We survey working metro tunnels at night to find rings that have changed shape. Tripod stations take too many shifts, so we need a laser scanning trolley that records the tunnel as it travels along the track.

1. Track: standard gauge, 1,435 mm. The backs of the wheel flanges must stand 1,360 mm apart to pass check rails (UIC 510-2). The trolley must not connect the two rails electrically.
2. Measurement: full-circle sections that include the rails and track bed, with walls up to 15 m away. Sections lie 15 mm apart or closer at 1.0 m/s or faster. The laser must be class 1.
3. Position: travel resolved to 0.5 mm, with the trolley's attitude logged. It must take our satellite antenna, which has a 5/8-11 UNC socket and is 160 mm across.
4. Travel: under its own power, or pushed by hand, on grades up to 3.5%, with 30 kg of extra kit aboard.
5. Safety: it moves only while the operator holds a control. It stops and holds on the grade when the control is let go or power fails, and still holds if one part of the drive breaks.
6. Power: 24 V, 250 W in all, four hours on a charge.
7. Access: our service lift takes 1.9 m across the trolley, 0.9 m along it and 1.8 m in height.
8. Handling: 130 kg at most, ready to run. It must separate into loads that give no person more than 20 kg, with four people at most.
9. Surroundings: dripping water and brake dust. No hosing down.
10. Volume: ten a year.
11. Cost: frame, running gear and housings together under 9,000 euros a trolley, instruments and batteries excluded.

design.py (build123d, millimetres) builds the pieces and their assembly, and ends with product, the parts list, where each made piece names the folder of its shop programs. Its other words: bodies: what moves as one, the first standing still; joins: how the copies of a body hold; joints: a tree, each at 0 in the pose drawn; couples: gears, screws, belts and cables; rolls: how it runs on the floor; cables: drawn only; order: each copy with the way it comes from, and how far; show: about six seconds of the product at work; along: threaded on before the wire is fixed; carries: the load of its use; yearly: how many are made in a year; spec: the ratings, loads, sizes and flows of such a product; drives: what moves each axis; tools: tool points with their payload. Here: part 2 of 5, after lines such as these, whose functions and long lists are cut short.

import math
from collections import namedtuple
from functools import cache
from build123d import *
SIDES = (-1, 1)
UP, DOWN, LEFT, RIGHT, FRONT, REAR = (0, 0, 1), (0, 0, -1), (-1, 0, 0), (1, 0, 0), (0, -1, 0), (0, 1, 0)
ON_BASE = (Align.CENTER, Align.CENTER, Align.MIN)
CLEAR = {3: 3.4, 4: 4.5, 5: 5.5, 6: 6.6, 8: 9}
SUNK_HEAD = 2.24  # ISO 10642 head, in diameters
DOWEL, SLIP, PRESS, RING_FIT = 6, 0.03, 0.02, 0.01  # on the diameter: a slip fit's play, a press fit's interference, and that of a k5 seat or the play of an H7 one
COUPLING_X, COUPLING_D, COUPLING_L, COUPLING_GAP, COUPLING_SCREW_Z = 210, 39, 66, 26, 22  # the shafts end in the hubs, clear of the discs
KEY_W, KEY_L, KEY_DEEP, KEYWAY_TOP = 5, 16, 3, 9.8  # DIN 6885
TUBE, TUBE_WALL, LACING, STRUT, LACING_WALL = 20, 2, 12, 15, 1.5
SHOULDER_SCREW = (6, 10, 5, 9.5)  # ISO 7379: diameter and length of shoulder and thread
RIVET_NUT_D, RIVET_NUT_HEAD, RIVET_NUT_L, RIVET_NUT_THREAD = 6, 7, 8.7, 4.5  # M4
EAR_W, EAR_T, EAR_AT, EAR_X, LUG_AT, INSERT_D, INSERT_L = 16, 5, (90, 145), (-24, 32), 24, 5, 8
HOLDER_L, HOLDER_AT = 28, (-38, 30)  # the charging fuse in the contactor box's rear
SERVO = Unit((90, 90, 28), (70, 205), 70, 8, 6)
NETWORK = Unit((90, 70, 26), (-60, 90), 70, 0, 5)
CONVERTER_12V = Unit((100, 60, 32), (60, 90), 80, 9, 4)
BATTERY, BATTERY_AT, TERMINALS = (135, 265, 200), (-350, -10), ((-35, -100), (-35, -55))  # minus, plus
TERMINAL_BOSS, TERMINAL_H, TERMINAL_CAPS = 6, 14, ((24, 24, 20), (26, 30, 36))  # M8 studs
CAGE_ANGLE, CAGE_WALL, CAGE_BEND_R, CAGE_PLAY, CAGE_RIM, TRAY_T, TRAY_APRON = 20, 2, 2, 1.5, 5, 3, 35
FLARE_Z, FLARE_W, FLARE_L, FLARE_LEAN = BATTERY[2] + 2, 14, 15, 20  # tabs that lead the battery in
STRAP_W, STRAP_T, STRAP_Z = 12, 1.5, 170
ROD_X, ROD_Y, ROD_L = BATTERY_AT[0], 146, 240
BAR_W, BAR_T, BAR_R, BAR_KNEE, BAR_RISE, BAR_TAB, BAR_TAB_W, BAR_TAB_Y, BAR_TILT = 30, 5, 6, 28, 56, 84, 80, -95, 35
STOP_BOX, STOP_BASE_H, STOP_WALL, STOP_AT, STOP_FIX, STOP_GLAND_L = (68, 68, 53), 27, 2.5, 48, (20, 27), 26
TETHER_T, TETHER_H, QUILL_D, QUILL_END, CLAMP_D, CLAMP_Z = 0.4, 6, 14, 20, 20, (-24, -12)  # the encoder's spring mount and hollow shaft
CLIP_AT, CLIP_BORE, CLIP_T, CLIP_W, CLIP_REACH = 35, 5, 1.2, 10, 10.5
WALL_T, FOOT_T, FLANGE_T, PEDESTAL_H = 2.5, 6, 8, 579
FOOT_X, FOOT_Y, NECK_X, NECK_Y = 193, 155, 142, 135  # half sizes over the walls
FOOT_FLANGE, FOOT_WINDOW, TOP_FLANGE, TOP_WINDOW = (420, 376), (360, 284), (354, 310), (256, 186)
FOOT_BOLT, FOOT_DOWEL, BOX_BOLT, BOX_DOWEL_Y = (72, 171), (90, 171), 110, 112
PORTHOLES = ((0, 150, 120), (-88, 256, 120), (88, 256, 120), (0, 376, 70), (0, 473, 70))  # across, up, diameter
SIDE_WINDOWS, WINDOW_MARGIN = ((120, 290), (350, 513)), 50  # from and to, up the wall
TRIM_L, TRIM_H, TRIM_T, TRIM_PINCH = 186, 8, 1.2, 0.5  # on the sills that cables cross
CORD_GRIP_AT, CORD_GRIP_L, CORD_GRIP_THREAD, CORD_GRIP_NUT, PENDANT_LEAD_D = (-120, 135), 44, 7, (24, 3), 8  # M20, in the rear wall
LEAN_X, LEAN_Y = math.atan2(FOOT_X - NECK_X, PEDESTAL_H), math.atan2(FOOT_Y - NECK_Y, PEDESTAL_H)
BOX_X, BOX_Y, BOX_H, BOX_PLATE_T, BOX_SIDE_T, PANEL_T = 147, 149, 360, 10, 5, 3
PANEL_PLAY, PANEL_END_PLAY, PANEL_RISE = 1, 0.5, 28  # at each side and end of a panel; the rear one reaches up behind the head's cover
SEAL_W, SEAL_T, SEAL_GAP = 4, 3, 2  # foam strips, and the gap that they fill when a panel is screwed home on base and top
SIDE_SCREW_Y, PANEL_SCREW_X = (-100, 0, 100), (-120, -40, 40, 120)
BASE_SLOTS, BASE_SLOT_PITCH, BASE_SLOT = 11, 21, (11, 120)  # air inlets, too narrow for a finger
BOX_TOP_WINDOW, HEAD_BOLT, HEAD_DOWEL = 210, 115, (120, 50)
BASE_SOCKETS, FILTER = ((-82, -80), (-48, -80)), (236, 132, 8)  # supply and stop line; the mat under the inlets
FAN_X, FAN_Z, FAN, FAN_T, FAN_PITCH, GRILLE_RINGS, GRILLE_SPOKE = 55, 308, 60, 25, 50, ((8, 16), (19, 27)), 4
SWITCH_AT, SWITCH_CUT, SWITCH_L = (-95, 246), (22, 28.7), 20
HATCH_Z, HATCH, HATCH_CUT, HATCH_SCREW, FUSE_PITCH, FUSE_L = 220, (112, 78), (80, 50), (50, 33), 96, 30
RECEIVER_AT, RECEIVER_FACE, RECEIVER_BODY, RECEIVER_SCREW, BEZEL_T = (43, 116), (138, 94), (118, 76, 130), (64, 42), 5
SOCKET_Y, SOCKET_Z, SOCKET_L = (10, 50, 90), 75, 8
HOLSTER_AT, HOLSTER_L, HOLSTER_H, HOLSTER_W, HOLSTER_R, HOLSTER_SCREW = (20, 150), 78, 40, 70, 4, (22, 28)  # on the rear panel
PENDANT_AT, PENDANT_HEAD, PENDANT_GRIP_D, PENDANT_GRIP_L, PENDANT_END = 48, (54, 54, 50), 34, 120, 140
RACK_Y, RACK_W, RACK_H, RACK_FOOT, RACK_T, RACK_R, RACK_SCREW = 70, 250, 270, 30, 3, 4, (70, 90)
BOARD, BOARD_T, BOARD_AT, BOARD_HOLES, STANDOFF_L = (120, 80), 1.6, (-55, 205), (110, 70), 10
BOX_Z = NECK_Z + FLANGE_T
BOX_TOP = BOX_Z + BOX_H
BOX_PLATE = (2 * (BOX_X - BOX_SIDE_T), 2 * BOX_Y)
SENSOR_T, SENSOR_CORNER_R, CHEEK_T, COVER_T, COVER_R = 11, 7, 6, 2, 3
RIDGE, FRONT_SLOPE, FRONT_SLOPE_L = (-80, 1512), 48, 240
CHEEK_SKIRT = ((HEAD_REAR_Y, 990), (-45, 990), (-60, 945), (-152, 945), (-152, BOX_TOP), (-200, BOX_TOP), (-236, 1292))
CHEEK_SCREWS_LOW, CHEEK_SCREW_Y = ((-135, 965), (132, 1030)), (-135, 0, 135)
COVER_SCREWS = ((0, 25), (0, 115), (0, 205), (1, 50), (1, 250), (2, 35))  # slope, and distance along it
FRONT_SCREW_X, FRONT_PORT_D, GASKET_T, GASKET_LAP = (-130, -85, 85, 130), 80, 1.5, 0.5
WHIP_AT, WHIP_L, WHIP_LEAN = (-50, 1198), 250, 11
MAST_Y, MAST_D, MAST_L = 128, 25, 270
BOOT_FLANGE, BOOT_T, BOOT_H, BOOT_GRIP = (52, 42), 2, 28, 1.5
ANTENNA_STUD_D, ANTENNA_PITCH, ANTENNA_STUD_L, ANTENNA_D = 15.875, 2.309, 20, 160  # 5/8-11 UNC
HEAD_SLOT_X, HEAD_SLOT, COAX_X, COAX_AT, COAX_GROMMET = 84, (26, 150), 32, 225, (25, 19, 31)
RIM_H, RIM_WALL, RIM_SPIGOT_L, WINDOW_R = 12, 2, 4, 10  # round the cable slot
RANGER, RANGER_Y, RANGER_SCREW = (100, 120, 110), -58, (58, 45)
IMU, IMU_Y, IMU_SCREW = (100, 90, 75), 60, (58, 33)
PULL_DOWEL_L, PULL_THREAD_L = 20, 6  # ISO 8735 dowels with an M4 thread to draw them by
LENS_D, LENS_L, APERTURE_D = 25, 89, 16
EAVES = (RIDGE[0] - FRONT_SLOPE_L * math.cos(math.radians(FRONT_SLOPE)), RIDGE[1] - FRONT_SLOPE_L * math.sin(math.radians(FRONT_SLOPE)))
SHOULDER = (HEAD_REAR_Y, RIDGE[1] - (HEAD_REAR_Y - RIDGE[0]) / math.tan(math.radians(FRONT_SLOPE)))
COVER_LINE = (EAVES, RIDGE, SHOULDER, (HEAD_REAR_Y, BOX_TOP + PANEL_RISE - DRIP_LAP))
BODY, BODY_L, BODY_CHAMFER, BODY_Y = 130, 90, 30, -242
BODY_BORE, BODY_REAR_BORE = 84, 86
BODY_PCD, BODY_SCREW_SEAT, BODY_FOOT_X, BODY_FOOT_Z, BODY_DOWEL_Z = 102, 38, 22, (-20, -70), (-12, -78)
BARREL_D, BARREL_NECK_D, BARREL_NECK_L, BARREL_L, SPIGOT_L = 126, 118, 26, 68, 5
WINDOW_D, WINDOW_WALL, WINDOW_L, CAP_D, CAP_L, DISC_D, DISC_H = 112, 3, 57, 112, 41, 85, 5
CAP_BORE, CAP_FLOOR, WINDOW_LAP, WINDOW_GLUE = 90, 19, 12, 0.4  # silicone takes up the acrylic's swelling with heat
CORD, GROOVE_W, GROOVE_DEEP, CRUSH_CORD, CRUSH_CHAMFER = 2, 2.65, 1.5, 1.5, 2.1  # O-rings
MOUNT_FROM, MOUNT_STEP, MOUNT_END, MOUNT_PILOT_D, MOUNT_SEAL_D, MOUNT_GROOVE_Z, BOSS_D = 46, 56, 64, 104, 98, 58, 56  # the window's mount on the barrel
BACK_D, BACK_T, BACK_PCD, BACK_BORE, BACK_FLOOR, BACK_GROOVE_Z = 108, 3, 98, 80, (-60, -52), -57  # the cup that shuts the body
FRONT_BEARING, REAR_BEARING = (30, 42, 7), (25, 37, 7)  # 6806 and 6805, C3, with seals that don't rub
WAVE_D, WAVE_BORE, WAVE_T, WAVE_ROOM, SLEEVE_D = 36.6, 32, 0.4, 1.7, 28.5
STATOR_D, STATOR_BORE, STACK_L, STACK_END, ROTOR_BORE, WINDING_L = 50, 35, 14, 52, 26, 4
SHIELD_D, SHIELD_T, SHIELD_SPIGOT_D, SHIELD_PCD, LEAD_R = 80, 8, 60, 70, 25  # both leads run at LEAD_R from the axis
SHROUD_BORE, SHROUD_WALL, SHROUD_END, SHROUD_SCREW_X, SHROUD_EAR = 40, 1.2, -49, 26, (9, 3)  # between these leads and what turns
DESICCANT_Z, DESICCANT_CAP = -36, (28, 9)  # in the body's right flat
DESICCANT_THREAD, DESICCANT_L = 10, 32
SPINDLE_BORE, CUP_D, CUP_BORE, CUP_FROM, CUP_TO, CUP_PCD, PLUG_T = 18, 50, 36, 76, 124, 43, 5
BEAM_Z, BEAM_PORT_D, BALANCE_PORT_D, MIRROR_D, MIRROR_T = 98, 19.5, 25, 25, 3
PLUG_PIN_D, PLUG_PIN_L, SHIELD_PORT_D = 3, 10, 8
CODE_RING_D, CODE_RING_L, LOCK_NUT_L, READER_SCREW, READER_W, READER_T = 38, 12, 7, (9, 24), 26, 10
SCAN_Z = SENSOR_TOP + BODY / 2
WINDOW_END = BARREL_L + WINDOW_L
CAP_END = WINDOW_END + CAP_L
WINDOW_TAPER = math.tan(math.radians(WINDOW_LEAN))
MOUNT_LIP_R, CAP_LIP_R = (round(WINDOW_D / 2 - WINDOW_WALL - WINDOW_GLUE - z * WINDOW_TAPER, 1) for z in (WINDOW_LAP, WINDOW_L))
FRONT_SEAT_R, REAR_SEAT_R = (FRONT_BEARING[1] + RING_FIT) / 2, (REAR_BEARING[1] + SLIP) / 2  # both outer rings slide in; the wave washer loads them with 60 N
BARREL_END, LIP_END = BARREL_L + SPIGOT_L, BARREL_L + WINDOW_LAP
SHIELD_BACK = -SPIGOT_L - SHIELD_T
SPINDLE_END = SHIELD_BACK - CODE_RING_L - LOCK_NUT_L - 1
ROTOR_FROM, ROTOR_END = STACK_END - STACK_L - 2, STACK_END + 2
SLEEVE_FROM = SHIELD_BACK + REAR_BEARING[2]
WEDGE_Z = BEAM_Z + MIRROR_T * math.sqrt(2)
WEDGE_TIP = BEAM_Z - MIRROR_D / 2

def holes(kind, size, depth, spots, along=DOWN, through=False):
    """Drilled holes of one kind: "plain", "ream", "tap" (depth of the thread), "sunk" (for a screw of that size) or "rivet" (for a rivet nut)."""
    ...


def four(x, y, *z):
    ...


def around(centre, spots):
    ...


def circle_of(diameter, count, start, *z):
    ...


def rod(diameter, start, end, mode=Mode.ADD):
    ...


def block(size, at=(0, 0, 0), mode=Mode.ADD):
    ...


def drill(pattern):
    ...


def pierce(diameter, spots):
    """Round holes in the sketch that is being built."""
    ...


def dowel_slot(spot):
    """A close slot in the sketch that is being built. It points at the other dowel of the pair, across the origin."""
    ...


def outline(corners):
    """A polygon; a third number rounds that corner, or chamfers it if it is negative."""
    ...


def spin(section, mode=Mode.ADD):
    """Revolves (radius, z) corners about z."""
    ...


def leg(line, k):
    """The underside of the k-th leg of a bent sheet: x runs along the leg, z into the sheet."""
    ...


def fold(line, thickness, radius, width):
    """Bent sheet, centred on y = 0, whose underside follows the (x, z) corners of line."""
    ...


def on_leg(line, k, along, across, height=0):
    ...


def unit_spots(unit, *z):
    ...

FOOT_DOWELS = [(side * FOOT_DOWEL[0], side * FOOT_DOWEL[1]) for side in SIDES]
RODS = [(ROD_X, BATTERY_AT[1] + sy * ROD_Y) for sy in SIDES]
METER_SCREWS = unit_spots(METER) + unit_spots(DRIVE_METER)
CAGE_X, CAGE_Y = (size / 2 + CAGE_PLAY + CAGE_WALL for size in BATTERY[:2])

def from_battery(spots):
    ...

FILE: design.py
def make_battery_tray():
    x, rear, front = CAGE_X + CAGE_RIM, ROD_Y + 12, -CAGE_Y - TRAY_APRON - CAGE_RIM
    with BuildPart() as tray:
        with BuildSketch():
            add(outline([(-x, front, 5), (x, front, 5), (x, rear, 5), (-x, rear, 5)]))
            pierce(CLEAR[6], from_battery(RODS))
            pierce(CLEAR[4], from_battery(METER_SCREWS))
        extrude(amount=TRAY_T)
    return tray.part


FLARE_LINE = ((CAGE_WALL, BATTERY[2] - FLARE_L), (CAGE_WALL, FLARE_Z),
              (CAGE_WALL - FLARE_L * math.sin(math.radians(FLARE_LEAN)), FLARE_Z + FLARE_L * math.cos(math.radians(FLARE_LEAN))))


def make_cage_post():
    with BuildPart() as tab:
        fold(FLARE_LINE, CAGE_WALL, CAGE_BEND_R, FLARE_W)
    with BuildPart() as post:
        with Locations((0, CAGE_ANGLE - FLARE_W / 2)):
            add(tab.part)
        mirror(about=Plane(origin=(0, 0, 0), z_dir=(1, -1, 0)))
        extrude(outline([(0, 0, CAGE_BEND_R + CAGE_WALL), (CAGE_ANGLE, 0), (CAGE_ANGLE, CAGE_WALL), (CAGE_WALL, CAGE_WALL, CAGE_BEND_R), (CAGE_WALL, CAGE_ANGLE), (0, CAGE_ANGLE)]),
                amount=BATTERY[2], dir=UP)
    return post.part


BAR_LINE = ((-BAR_W / 2, 0), (BAR_KNEE, 0), (BAR_KNEE, BAR_RISE), (BAR_KNEE + BAR_TAB * math.cos(math.radians(BAR_TILT)), BAR_RISE - BAR_TAB * math.sin(math.radians(BAR_TILT))))
STOP_SCREWS = [(side * STOP_FIX[0], side * STOP_FIX[1]) for side in SIDES]
BAR_HOLES = holes("tap", 4, BAR_T, [on_leg(BAR_LINE, 2, STOP_AT + x, y, BAR_T) for x, y in STOP_SCREWS], tuple(-leg(BAR_LINE, 2).z_dir), True)
BAR_RODS = [(0, sy * ROD_Y - BAR_TAB_Y, 0) for sy in SIDES]


def make_battery_bar():
    """Holds the battery down; its raised tab carries the stop button."""
    with BuildPart() as bar:
        fold(BAR_LINE, BAR_T, BAR_R, BAR_TAB_W)
        with BuildSketch():
            with Locations((0, -BAR_TAB_Y)):
                RectangleRounded(BAR_W, 2 * ROD_Y + 24, 5)
        extrude(amount=BAR_T)
        drill(holes("plain", CLEAR[6], BAR_T, BAR_RODS, UP) + BAR_HOLES)
    return bar.part


# Pedestal

def wall_height(lean):
    return (PEDESTAL_H - WALL_T * math.sin(lean)) / math.cos(lean)


def face_wall(openings):
    height = wall_height(LEAN_Y)
    with BuildPart() as wall:
        with BuildSketch():
            Polygon((-FOOT_X, 0), (FOOT_X, 0), (NECK_X, height), (-NECK_X, height), align=None)
            for x, y, diameter in openings:
                pierce(diameter, [(x, y)])
        extrude(amount=WALL_T)
    return wall.part


def make_pedestal_face():
    return face_wall(PORTHOLES)


def make_pedestal_back():
    return face_wall([*PORTHOLES, (*CORD_GRIP_AT, 20.5)])


def make_pedestal_side():
    height = wall_height(LEAN_X)

    def band(low, high, margin, *radius):
        edge = [(FOOT_Y - WALL_T - margin - (FOOT_Y - NECK_Y) * y / height, y, *radius) for y in (low, high)]
        return outline(edge + [(-x, *rest) for x, *rest in edge[::-1]])

    with BuildPart() as wall:
        with BuildSketch():
            add(band(0, height, 0))
            for low, high in SIDE_WINDOWS:
                add(band(low, high, WINDOW_MARGIN, 4), mode=Mode.SUBTRACT)
        extrude(amount=WALL_T)
    return wall.part


FOOT_HOLES = holes("ream", DOWEL + SLIP, FOOT_T, [(*spot, FOOT_T) for spot in FOOT_DOWELS], through=True)
BOX_DOWELS = [(0, side * BOX_DOWEL_Y) for side in SIDES]
TOP_HOLES = holes("plain", CLEAR[6], FLANGE_T, four(BOX_BOLT, BOX_BOLT, FLANGE_T), through=True)
TOP_HOLES += holes("ream", DOWEL - PRESS, FLANGE_T, [(*spot, FLANGE_T) for spot in BOX_DOWELS], through=True)


def make_foot_flange():
    with BuildPart() as flange:
        with BuildSketch():
            RectangleRounded(*FOOT_FLANGE, 5)
            RectangleRounded(*FOOT_WINDOW, 15, mode=Mode.SUBTRACT)
            pierce(CLEAR[8], four(*FOOT_BOLT))
        extrude(amount=FOOT_T)
        drill(FOOT_HOLES)
    return flange.part


def make_top_flange():
    with BuildPart() as flange:
        with BuildSketch():
            RectangleRounded(*TOP_FLANGE, 5)
            RectangleRounded(*TOP_WINDOW, 20, mode=Mode.SUBTRACT)
        extrude(amount=FLANGE_T)
        drill(TOP_HOLES)
    return flange.part


# Control box

BOX_EDGE_HOLES = [hole for side in SIDES for hole in
                  holes("tap", 4, 13, [(side * BOX_PLATE[0] / 2, y, BOX_PLATE_T / 2) for y in SIDE_SCREW_Y], (-side, 0, 0))
                  + holes("tap", 4, 9, [(x, side * BOX_Y, BOX_PLATE_T / 2) for x in PANEL_SCREW_X], (0, -side, 0))]
RACK_SCREWS = [(side * RACK_SCREW[0], RACK_SCREW[1]) for side in SIDES]
HEAD_DOWELS = [(side * HEAD_DOWEL[0], side * HEAD_DOWEL[1]) for side in SIDES]
BOX_SEAT_HOLES = (holes("ream", DOWEL + SLIP, BOX_PLATE_T, [(*BOX_DOWELS[0], BOX_PLATE_T)], through=True)
                  + holes("tap", 6, BOX_PLATE_T, four(BOX_BOLT, BOX_BOLT, BOX_PLATE_T), through=True))
BOX_BASE_HOLES = (BOX_EDGE_HOLES + holes("tap", 4, BOX_PLATE_T, [(*spot, BOX_PLATE_T) for spot in RACK_SCREWS], through=True)
                  + holes("tap", 16, BOX_PLATE_T, [(*spot, BOX_PLATE_T) for spot in BASE_SOCKETS], through=True))
BOX_TOP_HOLES = (BOX_EDGE_HOLES + holes("ream", DOWEL - PRESS, BOX_PLATE_T, [(*spot, BOX_PLATE_T) for spot in HEAD_DOWELS], through=True)
                 + holes("tap", 6, BOX_PLATE_T, four(HEAD_BOLT, HEAD_BOLT, BOX_PLATE_T), through=True))
EDGE_ROWS = (BOX_PLATE_T / 2, BOX_H - BOX_PLATE_T / 2)
SIDE_SCREWS = [(y, z) for z in EDGE_ROWS for y in SIDE_SCREW_Y]
PANEL_SCREWS = [(x, z) for z in EDGE_ROWS for x in PANEL_SCREW_X]


def make_box_base():
    with BuildPart() as plate:
        with BuildSketch():
            Rectangle(*BOX_PLATE)
            with GridLocations(BASE_SLOT_PITCH, 0, BASE_SLOTS, 1):
                SlotOverall(BASE_SLOT[1], BASE_SLOT[0], rotation=90, mode=Mode.SUBTRACT)
            dowel_slot(BOX_DOWELS[1])
        extrude(amount=BOX_PLATE_T)
        drill(BOX_SEAT_HOLES + BOX_BASE_HOLES)
    return plate.part


def make_box_top():
    with BuildPart() as plate:
        with BuildSketch():
            Rectangle(*BOX_PLATE)
            RectangleRounded(BOX_TOP_WINDOW, BOX_TOP_WINDOW, 15, mode=Mode.SUBTRACT)
        extrude(amount=BOX_PLATE_T)
        drill(BOX_TOP_HOLES)
    return plate.part


def box_side_holes(side):
    """Seen from outside, so that x runs to the rear on the right side and to the front on the left."""
    pattern = holes("sunk", 4, BOX_SIDE_T, [(*spot, BOX_SIDE_T) for spot in SIDE_SCREWS], through=True)
    pattern += holes("tap", 5, BOX_SIDE_T, [(side * y, z - BOX_Z, BOX_SIDE_T) for y, z in CHEEK_SCREWS_LOW], through=True)
    return pattern + holes("tap", 16, BOX_SIDE_T, [(y, SOCKET_Z, BOX_SIDE_T) for y in SOCKET_Y if side > 0], through=True)


def box_side(side):
    with BuildPart() as plate:
        with BuildSketch():
            Rectangle(2 * (BOX_Y - SEAL_GAP), BOX_H, align=(Align.CENTER, Align.MIN))
            if side > 0:
                pierce(14, [(WHIP_AT[0], WHIP_AT[1] - BOX_Z)])
        extrude(amount=BOX_SIDE_T)
        drill(box_side_holes(side))
    return plate.part


def make_left_side():
    return box_side(-1)


def make_right_side():
    return box_side(1)


FANS = [(side * FAN_X, FAN_Z) for side in SIDES]
FAN_SCREWS = [spot for fan in FANS for spot in around(fan, four(FAN_PITCH / 2, FAN_PITCH / 2))]
HATCH_SCREWS, RECEIVER_SCREWS = around((0, HATCH_Z), four(*HATCH_SCREW)), around(RECEIVER_AT, four(*RECEIVER_SCREW))
FUSE_SCREWS = [(side * FUSE_PITCH / 2, HATCH_Z) for side in SIDES]
FRONT_PANEL_HOLES = holes("tap", 3, PANEL_T, [(*spot, PANEL_T) for spot in HATCH_SCREWS + RECEIVER_SCREWS], through=True)
FRONT_PANEL_HOLES += holes("sunk", 3, PANEL_T, [(*spot, PANEL_T) for spot in FUSE_SCREWS], through=True)


def panel_outline(top):
    return outline([(-BOX_X + PANEL_PLAY, PANEL_END_PLAY, 1), (BOX_X - PANEL_PLAY, PANEL_END_PLAY, 1), (BOX_X - PANEL_PLAY, top, 1), (-BOX_X + PANEL_PLAY, top, 1)])


def make_front_panel():
    with BuildSketch() as grille:
        for inner, outer in GRILLE_RINGS[::-1]:
            Circle(outer)
            Circle(inner, mode=Mode.SUBTRACT)
        for turn in (0, 90):
            Rectangle(FAN, GRILLE_SPOKE, rotation=turn, mode=Mode.SUBTRACT)
    with BuildPart() as panel:
        with BuildSketch():
            add(panel_outline(BOX_H - PANEL_END_PLAY))
            with Locations(*FANS):
                add(grille.sketch, mode=Mode.SUBTRACT)
            with Locations(SWITCH_AT):
                Rectangle(*SWITCH_CUT, mode=Mode.SUBTRACT)
            with Locations((0, HATCH_Z)):
                RectangleRounded(*HATCH_CUT, 4, mode=Mode.SUBTRACT)
            with Locations(RECEIVER_AT):
                RectangleRounded(RECEIVER_BODY[0] + 1, RECEIVER_BODY[1] + 1, 2, mode=Mode.SUBTRACT)
            pierce(CLEAR[4], PANEL_SCREWS + FAN_SCREWS)
        extrude(amount=PANEL_T)
        drill(FRONT_PANEL_HOLES)
    return panel.part


HOLSTER_SCREWS = [(side * HOLSTER_SCREW[0] - HOLSTER_AT[0], HOLSTER_AT[1] + HOLSTER_SCREW[1]) for side in SIDES]
REAR_PANEL_HOLES = holes("tap", 4, PANEL_T, [(*spot, PANEL_T) for spot in HOLSTER_SCREWS], through=True)


def make_rear_panel():
    with BuildPart() as panel:
        with BuildSketch():
            add(panel_outline(BOX_H + PANEL_RISE))
            pierce(CLEAR[4], PANEL_SCREWS)
        extrude(amount=PANEL_T)
        drill(REAR_PANEL_HOLES)
    return panel.part


HOLSTER_LINE = ((-HOLSTER_L, 0), (0, 0), (0, HOLSTER_H))


def make_holster():
    with BuildPart() as holster:
        fold(HOLSTER_LINE, PANEL_T, HOLSTER_R, HOLSTER_W)
        with BuildSketch():
            with Locations((-PENDANT_AT, 0)):
                Circle(PENDANT_GRIP_D / 2 + 4)
                Rectangle(HOLSTER_L, 12, align=(Align.MAX, Align.CENTER))  # the lead passes here
        extrude(amount=PANEL_T, mode=Mode.SUBTRACT)
        drill(holes("plain", CLEAR[4], PANEL_T, [(0, side * HOLSTER_SCREW[0], HOLSTER_SCREW[1]) for side in SIDES], LEFT))
    return holster.part


def make_fuse_hatch():
    with BuildPart() as hatch:
        with BuildSketch():
            RectangleRounded(*HATCH, 4)
            pierce(CLEAR[3], four(*HATCH_SCREW))
        extrude(amount=PANEL_T)
    return hatch.part


def make_hatch_gasket():
    """Closed-cell EPDM, squeezed by a third."""
    with BuildPart() as gasket:
        with BuildSketch():
            RectangleRounded(*HATCH, 4)
            RectangleRounded(*HATCH_CUT, 4, mode=Mode.SUBTRACT)
            pierce(CLEAR[3], four(*HATCH_SCREW))
        extrude(amount=GASKET_T)
    return gasket.part


RACK_LINE = ((-RACK_FOOT, 0), (0, 0), (0, RACK_H))
BOARD_SPOTS = four(BOARD_HOLES[0] / 2, BOARD_HOLES[1] / 2)
RACK_UNITS = (SERVO, NETWORK, CONVERTER_12V)
RACK_UNIT_SCREWS = [spot for unit in RACK_UNITS for spot in unit_spots(unit)]


def make_equipment_rack():
    with BuildPart() as rack:
        fold(RACK_LINE, RACK_T, RACK_R, RACK_W)
        drill(holes("plain", CLEAR[4], RACK_T, [(RACK_Y - y, x, 0) for x, y in RACK_SCREWS], UP))
        drill(holes("plain", CLEAR[4], RACK_T, [(0, *spot) for spot in RACK_UNIT_SCREWS], LEFT))
        drill(holes("plain", CLEAR[3], RACK_T, [(0, *spot) for spot in around(BOARD_AT, BOARD_SPOTS)], LEFT))
    return rack.part


def make_timing_board():
    with BuildPart() as board:
        with BuildSketch():
            Rectangle(*BOARD)
            pierce(3.2, BOARD_SPOTS)
        extrude(amount=BOARD_T)
    return board.part


# Head

BODY_SCREWS = [(side * BODY_FOOT_X, BODY_Y - z) for z in BODY_FOOT_Z for side in SIDES]
BODY_DOWELS = [(0, BODY_Y - z) for z in BODY_DOWEL_Z]
UNIT_SCREWS = around((0, RANGER_Y), four(*RANGER_SCREW)) + around((0, IMU_Y), four(*IMU_SCREW))
UNIT_DOWELS = [(side * screw[0], y) for y, screw in ((RANGER_Y, RANGER_SCREW), (IMU_Y, IMU_SCREW)) for side in SIDES]
SENSOR_OUTLINE = [(BOX_X, BOX_Y - SEAL_GAP), (-BOX_X, BOX_Y - SEAL_GAP), (-BOX_X, -BOX_Y), (-BODY / 2, -BOX_Y, SENSOR_CORNER_R), (-BODY / 2, BODY_Y, SENSOR_CORNER_R),
                  (BODY / 2, BODY_Y, SENSOR_CORNER_R), (BODY / 2, -BOX_Y, SENSOR_CORNER_R), (BOX_X, -BOX_Y)]
SENSOR_WINDOWS = [(HEAD_SLOT_X, 0, *HEAD_SLOT), (0, RANGER_Y, 70, 80), (0, IMU_Y, 70, 60)]  # the units' feet shut the last two
SENSOR_FACE_HOLES = (holes("plain", CLEAR[6], SENSOR_T, [(*spot, SENSOR_T) for spot in BODY_SCREWS + four(HEAD_BOLT, HEAD_BOLT)], through=True)
                     + holes("ream", DOWEL - PRESS, SENSOR_T, [(*spot, SENSOR_T) for spot in BODY_DOWELS + UNIT_DOWELS], through=True)
                     + holes("ream", DOWEL + SLIP, SENSOR_T, [(*HEAD_DOWELS[0], SENSOR_T)], through=True)
                     + holes("tap", 5, SENSOR_T, [(*spot, SENSOR_T) for spot in UNIT_SCREWS], through=True))
MAST_SEAT = holes("sunk", 8, SENSOR_T, [(0, MAST_Y, 0)], UP, True)
SENSOR_EDGE_HOLES = [hole for side in SIDES for hole in holes("tap", 5, 12, [(side * BOX_X, y, SENSOR_T / 2) for y in CHEEK_SCREW_Y], (-side, 0, 0))]
SENSOR_EDGE_HOLES += holes("tap", 3, 7, [(x, -BOX_Y, SENSOR_T / 2) for x in FRONT_SCREW_X], REAR)


def make_sensor_plate():
    with BuildPart() as plate:
        with BuildSketch():
            add(outline(SENSOR_OUTLINE))
            for x, y, width, depth in SENSOR_WINDOWS:
                with Locations((x, y)):
                    RectangleRounded(width, depth, WINDOW_R, mode=Mode.SUBTRACT)
            dowel_slot(HEAD_DOWELS[1])
        extrude(amount=SENSOR_T)
        drill(SENSOR_FACE_HOLES + SENSOR_EDGE_HOLES + MAST_SEAT)
    return plate.part


def make_slot_rim():
    """Keeps what runs over the sensor plate out of the cable slot."""
    with BuildPart() as rim:
        for grow, start, end, mode in ((RIM_WALL, 0, RIM_H, Mode.ADD), (-0.25, -RIM_SPIGOT_L, 0, Mode.ADD), (-RIM_WALL, -RIM_SPIGOT_L, RIM_H, Mode.SUBTRACT)):
            with BuildSketch(Plane.XY.offset(start)):
                RectangleRounded(HEAD_SLOT[0] + 2 * grow, HEAD_SLOT[1] + 2 * grow, WINDOW_R + grow)
            extrude(amount=end - start, mode=mode)
        fillet(rim.edges().group_by(Axis.Z)[-1], 1.5)
    return rim.part


CHEEK_SCREWS = [(y, BOX_TOP + SENSOR_T / 2) for y in CHEEK_SCREW_Y]


def cheek_holes(side):
    pattern = holes("plain", CLEAR[5], CHEEK_T, [(*spot, CHEEK_T) for spot in (*CHEEK_SCREWS_LOW, *CHEEK_SCREWS)], through=True)
    for k, along in COVER_SCREWS:
        y, _, z = on_leg(COVER_LINE, k, along, 0)
        out = leg(COVER_LINE, k).z_dir
        pattern += holes("tap", 3, 7, [(y, z, CHEEK_T / 2)], (-out.X, -out.Z, 0))
    return pattern + holes("tap", 6, CHEEK_T, [(*WHIP_AT, CHEEK_T)] * (side > 0), through=True)


def cheek(side):
    with BuildPart() as plate:
        extrude(outline([(*corner, 5) for corner in (EAVES, RIDGE, SHOULDER, *CHEEK_SKIRT)]), amount=CHEEK_T, dir=UP)
        drill(cheek_holes(side))
    return plate.part


def make_left_cheek():
    return cheek(-1)


def make_right_cheek():
    return cheek(1)


HEAD_FRONT_H = RIDGE[1] - (BOX_Y + COVER_T + RIDGE[0]) * math.tan(math.radians(FRONT_SLOPE)) - BOX_TOP - 1


def make_head_front():
    notch = BODY / 2 + SENSOR_CORNER_R + 1
    half = [(notch, SENSOR_T + 1, 1), (notch, 0.5), (BOX_X - 0.5, 0.5), (BOX_X - 0.5, HEAD_FRONT_H)]
    with BuildPart() as plate:
        with BuildSketch():
            add(outline(half + [(-x, *rest) for x, *rest in half[::-1]]))
            pierce(FRONT_PORT_D, [(0, SCAN_Z - BOX_TOP)])
            pierce(CLEAR[3], [(x, SENSOR_T / 2) for x in FRONT_SCREW_X])
        extrude(amount=COVER_T)
    return plate.part


def make_head_gasket():
    """Closed-cell EPDM on the head's front: the scanner's body squeezes it, and its edges bear on roof, cheeks and sensor plate."""
    low = SENSOR_T - GASKET_LAP
    with BuildPart() as gasket:
        with BuildSketch():
            with Locations((0, low)):
                Rectangle(2 * (BOX_X + GASKET_LAP), HEAD_FRONT_H - low, align=(Align.CENTER, Align.MIN))
            pierce(FRONT_PORT_D, [(0, SCAN_Z - BOX_TOP)])
        extrude(amount=GASKET_T)
    return gasket.part


COVER_W = 2 * (BOX_X + CHEEK_T)
COVER_HOLES = [hole for k, along in COVER_SCREWS for hole in
               holes("plain", CLEAR[3], COVER_T, [on_leg(COVER_LINE, k, along, side * (COVER_W - CHEEK_T) / 2) for side in SIDES], tuple(leg(COVER_LINE, k).z_dir))]


def make_head_cover():
    rise, fall = math.sin(math.radians(FRONT_SLOPE)), math.cos(math.radians(FRONT_SLOPE))
    notch = [(-5, BODY / 2 + 2), ((SCAN_Z + BODY / 2 - BODY_CHAMFER + 2 - EAVES[1]) / rise, BODY / 2 + 2, 4),
             ((SCAN_Z + BODY / 2 + 2 - EAVES[1]) / rise, BODY / 2 - BODY_CHAMFER + 2, 4)]
    mast = (MAST_Y - RIDGE[0]) / rise - COVER_T / 2 * fall / rise
    with BuildPart() as cover:
        fold(COVER_LINE, COVER_T, COVER_R, COVER_W)
        extrude(leg(COVER_LINE, 0) * outline(notch + [(x, -y, *r) for x, y, *r in notch[::-1]]), amount=COVER_T, dir=leg(COVER_LINE, 0).z_dir, mode=Mode.SUBTRACT)
        with BuildSketch(leg(COVER_LINE, 1)):
            with Locations((mast, 0)):
                SlotOverall((MAST_D + 2) / rise + COVER_T, MAST_D + 2)
            with Locations((COAX_AT, -COAX_X)):
                Circle(COAX_GROMMET[0] / 2)
        extrude(amount=COVER_T, mode=Mode.SUBTRACT)
        drill(COVER_HOLES)
    return cover.part


def relief(radius, pitch, shoulder, way):
    """The run-out groove of a thread that leaves a shoulder the given way, from the shoulder outward."""
    root = radius - 0.8 * pitch
    return [(root, shoulder), (root, shoulder + way * 2 * round(pitch)), (radius, shoulder + way * 2 * round(pitch))]


MAST_SECTION = [(0, 0), (MAST_D / 2, 0, -0.5), (MAST_D / 2, MAST_L, -0.5),
                *relief(ANTENNA_STUD_D / 2, ANTENNA_PITCH, MAST_L, 1), (ANTENNA_STUD_D / 2, MAST_L + ANTENNA_STUD_L, -1.6), (0, MAST_L + ANTENNA_STUD_L)]
MAST_FOOT = holes("tap", 8, 16, [(0, 0, 0)], UP)

MAST_HOLES = holes("plain", 6, MAST_D, [(MAST_D / 2, 0, 35)], LEFT, True)  # for a tommy bar


def make_antenna_mast():
    with BuildPart() as mast:
        spin(MAST_SECTION)
        drill(MAST_FOOT + MAST_HOLES)
    return mast.part


# Scanner

BODY_OUTLINE = [(x, y, -BODY_CHAMFER) for x, y in ((BODY / 2, BODY / 2), (-BODY / 2, BODY / 2), (-BODY / 2, -BODY / 2), (BODY / 2, -BODY / 2))]
BODY_BOLTS = circle_of(BODY_PCD, 4, 45)
BODY_BOLT_HOLES = holes("plain", CLEAR[6], BODY_SCREW_SEAT, [(*spot, 0) for spot in BODY_BOLTS], through=True)
BODY_COUNTERBORES = holes("plain", 11, BODY_L - BODY_SCREW_SEAT, [(*spot, -BODY_L) for spot in BODY_BOLTS], UP)
BODY_FOOT_HOLES = (holes("tap", 6, 16, [(side * BODY_FOOT_X, -BODY / 2, z) for z in BODY_FOOT_Z for side in SIDES], REAR)
                   + holes("ream", DOWEL + SLIP, 10, [(0, -BODY / 2, z) for z in BODY_DOWEL_Z], REAR))
BACK_SEAT = BACK_T - BODY_L
BACK_SCREWS = circle_of(BACK_PCD, 3, 90)
BODY_BACK_HOLES = holes("tap", 3, 8, [(*spot, BACK_SEAT) for spot in BACK_SCREWS], UP)
DESICCANT_HOLES = holes("tap", 20, (BODY - BODY_BORE) / 2 + 2, [(BODY / 2, 0, DESICCANT_Z)], LEFT, True)


def make_scanner_body():
    with BuildPart() as body:
        extrude(outline(BODY_OUTLINE), amount=BODY_L, dir=DOWN)
        spin([(0, -BODY_L), (BACK_D / 2 + 0.2, -BODY_L), (BACK_D / 2 + 0.2, BACK_SEAT), (BODY_REAR_BORE / 2 + 1, BACK_SEAT), (BODY_REAR_BORE / 2, BACK_SEAT + 1),
              (BODY_REAR_BORE / 2, -BODY_L / 2), (BODY_BORE / 2, -BODY_L / 2), (BODY_BORE / 2, -CRUSH_CHAMFER), (BODY_BORE / 2 + CRUSH_CHAMFER, 0), (0, 0)], Mode.SUBTRACT)
        drill(BODY_BOLT_HOLES + BODY_COUNTERBORES + BODY_FOOT_HOLES + BODY_BACK_HOLES + DESICCANT_HOLES)
    return body.part


def groove(bore, land, start):
    """An O-ring's groove in a land of that radius, which enters that bore."""
    root = bore / 2 - GROOVE_DEEP
    return [(land, start), (root, start), (root, start + GROOVE_W), (land, start + GROOVE_W)]


BACK_R, BACK_LENS_R = BODY_REAR_BORE / 2 - 0.05, LENS_D / 2 + 0.1
BACK_GROOVE = groove(BODY_REAR_BORE, BACK_R, BACK_GROOVE_Z)
BACK_SECTION = [(BACK_BORE / 2, -BODY_L, -0.5), (BACK_D / 2, -BODY_L, -0.5), (BACK_D / 2, BACK_SEAT, -0.5), (BACK_R, BACK_SEAT, 0.5), *BACK_GROOVE, (BACK_R, BACK_FLOOR[1], -0.8),
                (BACK_LENS_R, BACK_FLOOR[1]), (BACK_LENS_R, BACK_FLOOR[0], -1), (BACK_BORE / 2, BACK_FLOOR[0], 1)]
BACK_PORTS = [(0, side * LEAD_R) for side in SIDES]  # motor lead, encoder lead
BACK_HOLES = (holes("sunk", 3, BACK_T, [(*spot, -BODY_L) for spot in BACK_SCREWS], UP, True)
              + holes("tap", 12, BACK_FLOOR[1] - BACK_FLOOR[0], [(*spot, BACK_FLOOR[1]) for spot in BACK_PORTS], through=True))


def make_scanner_back():
    """Shuts the optical chamber round the rangefinder's lens."""
    with BuildPart() as back:
        spin(BACK_SECTION)
        drill(BACK_HOLES)
    return back.part


MOUNT_WAYS, MOUNT_SCREW_Z = circle_of(2, 3, 30, 0), (MOUNT_FROM + MOUNT_STEP) / 2


def mount_holes(kind, diameter, depth, through=False):
    return [hole for x, y, _ in MOUNT_WAYS for hole in holes(kind, 3, depth, [(x * diameter / 2, y * diameter / 2, MOUNT_SCREW_Z)], (-x, -y, 0), through)]


BARREL_GROOVE = groove(MOUNT_SEAL_D, MOUNT_SEAL_D / 2 - 0.05, MOUNT_GROOVE_Z)
BARREL_SECTION = [(SHIELD_SPIGOT_D / 2, -SPIGOT_L, -0.5), (BODY_BORE / 2 - 0.02, -SPIGOT_L, -0.5), (BODY_BORE / 2 - 0.02, 0, 0.5), (BARREL_NECK_D / 2, 0, -1),
                  (BARREL_NECK_D / 2, BARREL_NECK_L), (BARREL_D / 2, BARREL_NECK_L + 4), (BARREL_D / 2, MOUNT_FROM, -0.3), (MOUNT_PILOT_D / 2 - 0.02, MOUNT_FROM, 0.5),
                  (MOUNT_PILOT_D / 2 - 0.02, MOUNT_STEP - 0.5, -0.5), (MOUNT_SEAL_D / 2 - 0.05, MOUNT_STEP - 0.5, 0.5), *BARREL_GROOVE, (MOUNT_SEAL_D / 2 - 0.05, MOUNT_END - 0.5, -0.8),
                  (BOSS_D / 2, MOUNT_END - 0.5, 1), (BOSS_D / 2, BARREL_END, -0.5), (FRONT_SEAT_R, BARREL_END, -0.5),
                  (FRONT_SEAT_R, BARREL_END - FRONT_BEARING[2]),
                  (FRONT_BEARING[1] / 2 - 2, BARREL_END - FRONT_BEARING[2]), (FRONT_BEARING[1] / 2 - 2, STACK_END + 2 * WINDING_L),
                  (STATOR_D / 2 - 1.5, STACK_END + 2 * WINDING_L), (STATOR_D / 2 - 1.5, STACK_END), (STATOR_D / 2 + 0.025, STACK_END),
                  (STATOR_D / 2 + 0.025, STACK_END - STACK_L - WINDING_L, -0.5), (SHIELD_SPIGOT_D / 2, STACK_END - STACK_L - WINDING_L)]
BARREL_HOLES = holes("tap", 6, 15, [(*spot, 0) for spot in BODY_BOLTS], UP) + holes("tap", 4, 10, circle_of(SHIELD_PCD, 4, 0, -SPIGOT_L), UP)
BARREL_HOLES += mount_holes("tap", MOUNT_PILOT_D, 10)


def make_scanner_barrel():
    with BuildPart() as barrel:
        spin(BARREL_SECTION)
        drill(BARREL_HOLES)
    return barrel.part


SHIELD_SECTION = [(REAR_SEAT_R, SHIELD_BACK, -0.5), (SHIELD_D / 2, SHIELD_BACK, -0.5), (SHIELD_D / 2, -SPIGOT_L, -0.5), (SHIELD_SPIGOT_D / 2 - 0.01, -SPIGOT_L, 0.5),
                  (SHIELD_SPIGOT_D / 2 - 0.01, 0, -0.5), (REAR_BEARING[1] / 2 - 1.5, 0), (REAR_BEARING[1] / 2 - 1.5, SLEEVE_FROM + WAVE_ROOM),
                  (REAR_SEAT_R, SLEEVE_FROM + WAVE_ROOM)]
READER_SCREWS = [(side * READER_SCREW[0], READER_SCREW[1]) for side in SIDES]
SHROUD_SCREWS = [(side * SHROUD_SCREW_X, 0) for side in SIDES]
SHIELD_HOLES = (holes("plain", CLEAR[4], SHIELD_T, circle_of(SHIELD_PCD, 4, 0, SHIELD_BACK), UP, True)
                + holes("plain", SHIELD_PORT_D, -SHIELD_BACK, [(0, -LEAD_R, SHIELD_BACK)], UP, True)
                + holes("tap", 3, 7, [(*spot, SHIELD_BACK) for spot in READER_SCREWS + SHROUD_SCREWS], UP))


def make_end_shield():
    with BuildPart() as shield:
        spin(SHIELD_SECTION)
        drill(SHIELD_HOLES)
    return shield.part


def make_lead_shroud():
    """Stands round code ring and lock nut, so that neither lead can bow into them when the back is pushed home; the read head looks through its notch."""
    with BuildPart() as shroud:
        with BuildSketch(Plane.XY.offset(SHIELD_BACK)):
            SlotCenterToCenter(2 * SHROUD_SCREW_X, SHROUD_EAR[0])
            pierce(CLEAR[3], SHROUD_SCREWS)
        extrude(amount=-SHROUD_EAR[1])
        rod(SHROUD_BORE + 2 * SHROUD_WALL, SHROUD_END, SHIELD_BACK)
        rod(SHROUD_BORE, SHROUD_END, SHIELD_BACK, Mode.SUBTRACT)
        block((READER_W - 4, SHROUD_BORE / 2, READER_T + 0.5), (0, SHROUD_BORE / 2, SHIELD_BACK - READER_T - 0.5), Mode.SUBTRACT)
    return shroud.part


JOURNALS = ((REAR_BEARING[0] + RING_FIT, SHIELD_BACK, SLEEVE_FROM + 2), (FRONT_BEARING[0] + RING_FIT, ROTOR_END, BARREL_END))  # diameter, from and to


def spindle_section(stock=0):
    """stock: what the lathe leaves on the journals for the grinder."""
    (rear, rear_from, rear_to), (front, front_from, front_to) = ((d / 2 + stock, start, end) for d, start, end in JOURNALS)
    tail, seat, shoulder = REAR_BEARING[0] / 2 - 0.02, ROTOR_BORE / 2 - 0.02, FRONT_BEARING[0] / 2 + 1.5
    return [(SPINDLE_BORE / 2, SPINDLE_END), (tail, SPINDLE_END, -1), (tail, rear_from - 1), (rear, rear_from), (rear, rear_to), (seat, rear_to + 2), (seat, front_from),
            (front, front_from, -0.5), (front, front_to), (shoulder, front_to), (shoulder, CUP_FROM, 0.5), (CUP_D / 2, CUP_FROM, -0.5), (CUP_D / 2, CUP_TO, -0.5),
            (CUP_BORE / 2, CUP_TO, -0.5), (CUP_BORE / 2, CUP_FROM + 4, 0.5), (SPINDLE_BORE / 2, CUP_FROM + 4)]


SPINDLE_THREAD = (SPINDLE_END, SPINDLE_END + LOCK_NUT_L + 4)  # M25 x 1.5 for a KM5 nut
CUP_SCREWS = circle_of(CUP_PCD, 4, 45)
PLUG_PIN = (0, CUP_PCD / 2)  # the mirror's plug fits one way only
# The wider port behind the mirror balances the wedge; the rest is trimmed on a balancing machine, to 3 g mm.
SPINDLE_HOLES = (holes("plain", BEAM_PORT_D, CUP_D / 2 - 8, [(CUP_D / 2, 0, BEAM_Z)], LEFT, True)
                 + holes("plain", BALANCE_PORT_D, CUP_D / 2 - 8, [(-CUP_D / 2, 0, BEAM_Z)], RIGHT, True)
                 + holes("tap", 3, 7, [(*spot, CUP_TO) for spot in CUP_SCREWS]) + holes("ream", PLUG_PIN_D - PRESS, PLUG_PIN_L - PLUG_T + 1, [(*PLUG_PIN, CUP_TO)]))


def make_spindle():
    with BuildPart() as spindle:
        spin(spindle_section())
        drill(SPINDLE_HOLES)
    return spindle.part


# The lock nut clamps code ring, rear inner ring, sleeve and rotor against the spindle's shoulder; with it undone, all slide off.
SLEEVE_SECTION = [(ROTOR_BORE / 2, SLEEVE_FROM, -0.3), (SLEEVE_D / 2, SLEEVE_FROM), (SLEEVE_D / 2, ROTOR_FROM), (ROTOR_BORE / 2, ROTOR_FROM, -0.3)]


def make_rotor_sleeve():
    with BuildPart() as sleeve:
        spin(SLEEVE_SECTION)
    return sleeve.part


PLUG_SECTION = [(0, WEDGE_TIP), (CUP_BORE / 2 - 0.02, WEDGE_TIP, -0.5), (CUP_BORE / 2 - 0.02, CUP_TO, 0.5), (CUP_D / 2, CUP_TO), (CUP_D / 2, CUP_TO + PLUG_T, -0.5), (0, CUP_TO + PLUG_T)]
PLUG_HOLES = holes("plain", CLEAR[3], PLUG_T, [(*spot, CUP_TO + PLUG_T) for spot in CUP_SCREWS], through=True)
PLUG_HOLES += holes("ream", PLUG_PIN_D + RING_FIT, PLUG_T, [(*PLUG_PIN, CUP_TO + PLUG_T)], through=True)
MIRROR_WAY = (1, 0, -1)


def make_mirror_plug():
    with BuildPart() as plug:
        spin(PLUG_SECTION)
        with Locations(Plane(origin=(0, 0, WEDGE_Z), x_dir=REAR, z_dir=MIRROR_WAY)):
            Box(CUP_D, 1.5 * CUP_BORE, CUP_BORE, align=ON_BASE, mode=Mode.SUBTRACT)
        drill(PLUG_HOLES)
    return plug.part


# Mount, window and cap are bonded into one nose, which three screws free for cleaning.
MOUNT_SECTION = [(MOUNT_PILOT_D / 2, MOUNT_FROM, -0.8), (BARREL_D / 2, MOUNT_FROM, -0.3), (BARREL_D / 2, BARREL_L, 5), (MOUNT_LIP_R, BARREL_L, 0.5), (MOUNT_LIP_R, LIP_END, -0.5),
                 (CAP_BORE / 2, LIP_END, -0.5), (CAP_BORE / 2, MOUNT_END), (MOUNT_SEAL_D / 2, MOUNT_END, 0.5), (MOUNT_SEAL_D / 2, MOUNT_STEP, -1), (MOUNT_PILOT_D / 2, MOUNT_STEP, 0.5)]
MOUNT_HOLES = mount_holes("sunk", BARREL_D, (BARREL_D - MOUNT_PILOT_D) / 2, True)
WINDOW_END_R = WINDOW_D / 2 - WINDOW_L * WINDOW_TAPER
WINDOW_SECTION = [(WINDOW_D / 2 - WINDOW_WALL, BARREL_L), (WINDOW_D / 2, BARREL_L), (WINDOW_END_R, WINDOW_END), (WINDOW_END_R - WINDOW_WALL, WINDOW_END)]
CAP_SECTION = [(0, CAP_END - CAP_FLOOR), (CAP_BORE / 2, CAP_END - CAP_FLOOR, 2), (CAP_BORE / 2, WINDOW_END - WINDOW_LAP), (CAP_LIP_R, WINDOW_END - WINDOW_LAP, -0.5),
               (CAP_LIP_R, WINDOW_END, 0.5), (CAP_D / 2, WINDOW_END, -1), (CAP_D / 2, CAP_END, 8), (0, CAP_END)]
CAP_HOLES = holes("tap", 6, 12.5, [(0, 0, CAP_END)])
DISC_SECTION = [(CLEAR[6] / 2, CAP_END), (DISC_D / 2, CAP_END), (DISC_D / 2, CAP_END + 2), (10, CAP_END + DISC_H), (CLEAR[6] / 2, CAP_END + DISC_H)]


def make_window_mount():
    with BuildPart() as mount:
        spin(MOUNT_SECTION)
        drill(MOUNT_HOLES)
    return mount.part


def make_scanner_window():
    with BuildPart() as window:
        spin(WINDOW_SECTION)
    return window.part


def make_scanner_cap():
    with BuildPart() as cap:
        spin(CAP_SECTION)
        drill(CAP_HOLES)
    return cap.part


def make_end_disc():
    with BuildPart() as disc:
        spin(DISC_SECTION)
    return disc.part


# Bought parts

SOCKET_KEY = {"ISO4762": {3: 2.5, 4: 3, 5: 4, 6: 5, 8: 6}, "ISO7380": {3: 2, 4: 2.5, 5: 3, 6: 4}, "ISO10642": {3: 2, 4: 2.5, 8: 5}, "ISO4026": {3: 1.5, 4: 2, 5: 2.5}}
CAP_HEAD, BUTTON_HEAD, NUT = {3: 5.5, 4: 7, 5: 8.5, 6: 10, 8: 13}, {3: 5.7, 4: 7.6, 5: 9.5, 6: 10.5}, {5: (8, 4.7), 6: (10, 5.2), 8: (13, 6.8)}


def hexagon(across, start, end, mode=Mode.ADD):
    with BuildSketch(Plane.XY.offset(start)) as sketch:
        RegularPolygon(across / 2, 6, major_radius=False)
    extrude(sketch.sketch, amount=end - start, mode=mode)


@cache
def make_screw(name):
    standard, size = name.split(" M")
    d, length = map(int, size.split("x"))
    r = d / 2
    if standard == "ISO4762":
        top, head = d, [(r, 0), (CAP_HEAD[d] / 2, 0), (CAP_HEAD[d] / 2, d, -0.1 * d)]
    elif standard == "ISO7380":
        top, head = 0.55 * d, [(r, 0), (BUTTON_HEAD[d] / 2, 0), (BUTTON_HEAD[d] / 2, 0.15 * d), (0.7 * d, 0.4 * d), (0.42 * d, 0.55 * d)]
    elif standard == "ISO10642":
        top, head = 0, [(r, r - SUNK_HEAD * r), (SUNK_HEAD * r, 0)]
    else:
        top, head = 0, [(r, 0)]
    with BuildPart() as screw:
        spin([(0, -length), (r, -length, -0.1 * d), *head, (0, top)])
        hexagon(SOCKET_KEY[standard][d], top - 0.45 * d, top, Mode.SUBTRACT)
    return screw.part


@cache
def make_nut(d):
    with BuildPart() as nut:
        hexagon(NUT[d][0], 0, NUT[d][1])
        rod(d, 0, NUT[d][1], Mode.SUBTRACT)
    return nut.part


def make_shelf_nut():
    with BuildPart() as nut:
        hexagon(NUT[8][0], 0, NUT[8][1])
        spin([(0, NUT[8][1]), (6.1, NUT[8][1]), (6.1, 9.2, -0.9), (0, 9.2)])  # holds the nylon ring
        rod(8, 0, 9.2, Mode.SUBTRACT)
    return nut.part


def make_insert():
    with BuildPart() as insert:
        rod(INSERT_D, -INSERT_L, 0)
        rod(4, -INSERT_L, 0, Mode.SUBTRACT)
    return insert.part


def make_rivet_nut():
    """The fold that it forms behind the wall is left out."""
    r, head, neck = RIVET_NUT_D / 2, RIVET_NUT_HEAD / 2, RIVET_NUT_THREAD - RIVET_NUT_L
    with BuildPart() as nut:
        spin([(2, -RIVET_NUT_L), (r, -RIVET_NUT_L, -0.4), (r, r - head), (head, 0), (2.35, 0), (2.35, neck), (2, neck)])
    return nut.part


def make_wave_washer():
    """Three waves; free, it stands 3.8 high."""
    swing = (WAVE_ROOM + 0.2 - WAVE_T) / 2
    rims = [Edge.make_spline([(x, y, swing * (1 + math.cos(3 * math.atan2(y, x)))) for x, y in circle_of(d, 36, 0)], periodic=True) for d in (WAVE_BORE, WAVE_D)]
    with BuildPart() as washer:
        extrude(Face.make_surface_from_curves(*rims), amount=WAVE_T, dir=UP)
    return washer.part


@cache
def make_ring(bore, outside, width):
    """A washer."""
    with BuildPart() as ring:
        rod(outside, 0, width)
        rod(bore, 0, width, Mode.SUBTRACT)
    return ring.part


def make_o_ring(bore, cord):
    with BuildPart() as ring:
        Torus((bore + cord) / 2, cord / 2)
    return ring.part


def make_outer_ring(bore, outside, width):
    with BuildPart() as ring:
        lip = bore / 2 + 0.16 * (outside - bore) + 0.3
        race = outside / 2 - 0.17 * (outside - bore)
        spin([(outside / 2, 0, -0.4), (outside / 2, width, -0.4), (race, width), (race, width - 0.4), (lip, width - 0.4), (lip, 0.4), (race, 0.4), (race, 0)])
    return ring.part


def make_inner_ring(bore, outside, width):
    with BuildPart() as ring:
        race = bore / 2 + 0.16 * (outside - bore)
        spin([(bore / 2, 0, -0.4), (race, 0), (race, width), (bore / 2, width, -0.4)])
    return ring.part


@cache
def make_pin(diameter, start, end):
    """A dowel or a threaded rod."""
    with BuildPart() as pin:
        spin([(0, start), (diameter / 2, start, -0.1 * diameter), (diameter / 2, end, -0.1 * diameter), (0, end)])
    return pin.part


PULL_HOLES = holes("tap", 4, PULL_THREAD_L, [(0, 0, PULL_DOWEL_L)])


def make_pull_dowel():
    with BuildPart() as pin:
        add(make_pin(DOWEL, 0, PULL_DOWEL_L))
        drill(PULL_HOLES)
    return pin.part


def make_shoulder_screw():
    d, length, thread_d, thread_l = SHOULDER_SCREW
    with BuildPart() as screw:
        spin([(0, -thread_l), (thread_d / 2, -thread_l, -0.5), (thread_d / 2, -2.4), (1.9, -2.4), (1.9, 0), (d / 2, 0), (d / 2, length), (5, length), (5, length + 4.5, -0.4), (0, length + 4.5)])
        hexagon(3, length + 2.1, length + 4.5, Mode.SUBTRACT)
    return screw.part


def make_wing_nut():
    wing = [(5.5, 2.8), (11.4, 7.2), (15, 13.8), (10.2, 15.6), (4.8, 7.8)]
    with BuildPart() as nut:
        Cone(6, 4.8, 7.8, align=ON_BASE)
        extrude(Plane.XZ * outline(wing + [(-x, z) for x, z in wing[::-1]]), amount=1.2, both=True)
        rod(6, 0, 16, Mode.SUBTRACT)
    return nut.part


def make_standoff():
    with BuildPart() as standoff:
        rod(6.5, 0, STANDOFF_L)
        chamfer(standoff.edges().filter_by(GeomType.CIRCLE), 0.44)
        with BuildSketch():
            RegularPolygon(2.75, 6, major_radius=False, rotation=30)
        extrude(amount=STANDOFF_L, mode=Mode.INTERSECT)
        rod(3, 0, STANDOFF_L, Mode.SUBTRACT)
    return standoff.part


def make_key():
    with BuildPart() as key:
        with BuildSketch():
            SlotOverall(KEY_L, KEY_W)
        extrude(amount=KEY_W)
        chamfer(key.edges().filter_by(Plane.XY), 0.3)
    return key.part


def make_tube_plug():
    with BuildPart() as plug:
        with BuildSketch():
            RectangleRounded(TUBE, TUBE, TUBE_WALL + 0.5)
        extrude(amount=3)
        with BuildSketch():
            RectangleRounded(TUBE - 2 * TUBE_WALL + 0.08, TUBE - 2 * TUBE_WALL + 0.08, 1)
            Rectangle(TUBE - 8, TUBE - 8, mode=Mode.SUBTRACT)
        extrude(amount=-11)
    return plug.part


def make_grommet(hole, bore, flange, panel, pierced=0):
    """A blind one has a skin, which its cable pierces."""
    skin = [(bore / 2, 1.2), (pierced / 2, 1.2), (pierced / 2, 2)] if pierced else [(bore / 2, 2, 0.4)]
    with BuildPart() as grommet:
        spin([*skin, (flange / 2, 2, 0.8), (flange / 2, 0), (hole / 2, 0), (hole / 2, -panel), (flange / 2, -panel), (flange / 2, -panel - 2, 0.8), (bore / 2, -panel - 2, 0.4)])
    return grommet.part


GLAND_H, GLAND_THREAD = 22, 8


def make_gland():
    with BuildPart() as gland:
        spin([(0, -GLAND_THREAD), (6, -GLAND_THREAD), (6, 5.5), (8.4, 5.5), (8.4, GLAND_H, 4), (0, GLAND_H)])
        hexagon(15, 0, 3.5)
        rod(7, -GLAND_THREAD, GLAND_H, Mode.SUBTRACT)
    return gland.part


def make_cord_grip():
    """A gland whose saddle, drawn down by two screws, clamps the lead; the bell mouth keeps it from kinking."""
    with BuildPart() as grip:
        spin([(0, -CORD_GRIP_THREAD), (10, -CORD_GRIP_THREAD, -0.7), (10, 20), (8, 20), (8, CORD_GRIP_L - 10), (13, CORD_GRIP_L), (11, CORD_GRIP_L),
              (PENDANT_LEAD_D / 2, CORD_GRIP_L - 12), (0, CORD_GRIP_L - 12)])
        for start, end in ((0, 6), (10, 19)):
            hexagon(CORD_GRIP_NUT[0], start, end)
        block((32, 12, 9), (0, 0, 22))
        with Locations(Plane(origin=(0, 6, 26.5), x_dir=RIGHT, z_dir=REAR)), GridLocations(24, 0, 2, 1):
            rod(7, 0, 3)
        rod(PENDANT_LEAD_D, -CORD_GRIP_THREAD, CORD_GRIP_L, Mode.SUBTRACT)
    return grip.part


def make_cord_grip_nut():
    with BuildPart() as nut:
        hexagon(CORD_GRIP_NUT[0], 0, CORD_GRIP_NUT[1])
        rod(20, 0, CORD_GRIP_NUT[1], Mode.SUBTRACT)
    return nut.part


def make_desiccant():
    """Its fluted cap is turned by hand, and has the indicator in its middle."""
    d, height = DESICCANT_CAP
    with BuildPart() as cartridge:
        spin([(0, -DESICCANT_L), (8.5, -DESICCANT_L, 1), (8.5, -DESICCANT_THREAD), (10, -DESICCANT_THREAD), (10, 0), (d / 2, 0), (d / 2, height, -1), (8, height), (8, height - 1), (0, height - 1)])
        with PolarLocations(d / 2 + 0.5, 12):
            rod(3, 2, height, Mode.SUBTRACT)
    return cartridge.part


def make_fuse_holder():
    with BuildPart() as holder:
        spin([(0, -HOLDER_L), (5, -HOLDER_L), (5, -GLAND_THREAD), (6, -GLAND_THREAD), (6, 0), (8.5, 0), (8.5, 3), (7, 3), (7, 14, 1), (0, 14)])
    return holder.part


ROOF_WAY = (0, math.cos(math.radians(FRONT_SLOPE)), math.sin(math.radians(FRONT_SLOPE)))  # square to the rear slope
BOOT_Z = RIDGE[1] + (COVER_T - (MAST_Y - RIDGE[0]) * ROOF_WAY[1]) / ROOF_WAY[2]


def make_mast_boot():
    roof = Plane(origin=(0, 0, 0), x_dir=RIGHT, z_dir=ROOF_WAY)
    with BuildPart() as boot:
        rod(MAST_D + 2 * BOOT_T, -BOOT_H, BOOT_H)
        split(bisect_by=roof)
        with BuildSketch(roof):
            SlotOverall(*BOOT_FLANGE, rotation=90)
        extrude(amount=BOOT_T)
        rod(MAST_D - BOOT_GRIP, -BOOT_H, BOOT_H, Mode.SUBTRACT)
    return boot.part


def make_cable_clip():
    r = CLIP_BORE / 2 + CLIP_T
    with BuildPart() as clip:
        block((CLIP_REACH + CLIP_W / 2, CLIP_W, 2 * CLIP_T), ((CLIP_REACH + CLIP_W / 2) / 2, 0, 0))
        with Locations((0, 0, r)):
            Cylinder(r, CLIP_W, rotation=(90, 0, 0))
            Cylinder(CLIP_BORE / 2, CLIP_W, rotation=(90, 0, 0), mode=Mode.SUBTRACT)
        drill(holes("plain", 4.4, 2 * CLIP_T, [(CLIP_REACH, 0, 0)], UP))
    return clip.part


def make_edge_trim():
    with BuildPart() as trim:
        with BuildSketch(Plane.YZ):
            with Locations((TRIM_T - TRIM_H / 2, WALL_T / 2)):
                RectangleRounded(TRIM_H, WALL_T + 2 * TRIM_T, 1)
            with Locations((-TRIM_H / 2, WALL_T / 2)):
                Rectangle(TRIM_H, WALL_T - TRIM_PINCH, mode=Mode.SUBTRACT)
        extrude(amount=TRIM_L / 2, both=True)
    return trim.part


def make_cage_strap():
    with BuildPart() as strap:
        with BuildSketch():
            RectangleRounded(2 * (CAGE_X + STRAP_T), 2 * (CAGE_Y + STRAP_T), STRAP_T)
            Rectangle(2 * CAGE_X, 2 * CAGE_Y, mode=Mode.SUBTRACT)
        extrude(amount=STRAP_W)
    return strap.part


def make_terminal_cap(size):
    """Screws onto a battery's stud, and covers it and the cable's lug."""
    with BuildPart() as cap:
        block(size, (0, 0, 1))
        fillet(cap.edges().filter_by(Axis.Z), 6)
        rod(21, 0, TERMINAL_BOSS, Mode.SUBTRACT)
        rod(8, 0, TERMINAL_H + 2, Mode.SUBTRACT)
    return cap.part


def make_towing_eye():
    with BuildPart() as eye:
        spin([(0, -13), (4, -13, -0.7), (4, 0), (10, 0), (10, 2.7), (2.2, 6), (0, 6)])
        with Locations((0, 0, 18)):
            Torus(14, 4, rotation=(90, 0, 0))
    return eye.part


COUPLING_HOLES = holes("tap", 5, COUPLING_D / 2 - 6, [(0, COUPLING_D / 2, side * COUPLING_SCREW_Z) for side in SIDES], FRONT, True)
CLAMP_WAYS, CLAMP_MID = (RIGHT, FRONT), sum(CLAMP_Z) / 2
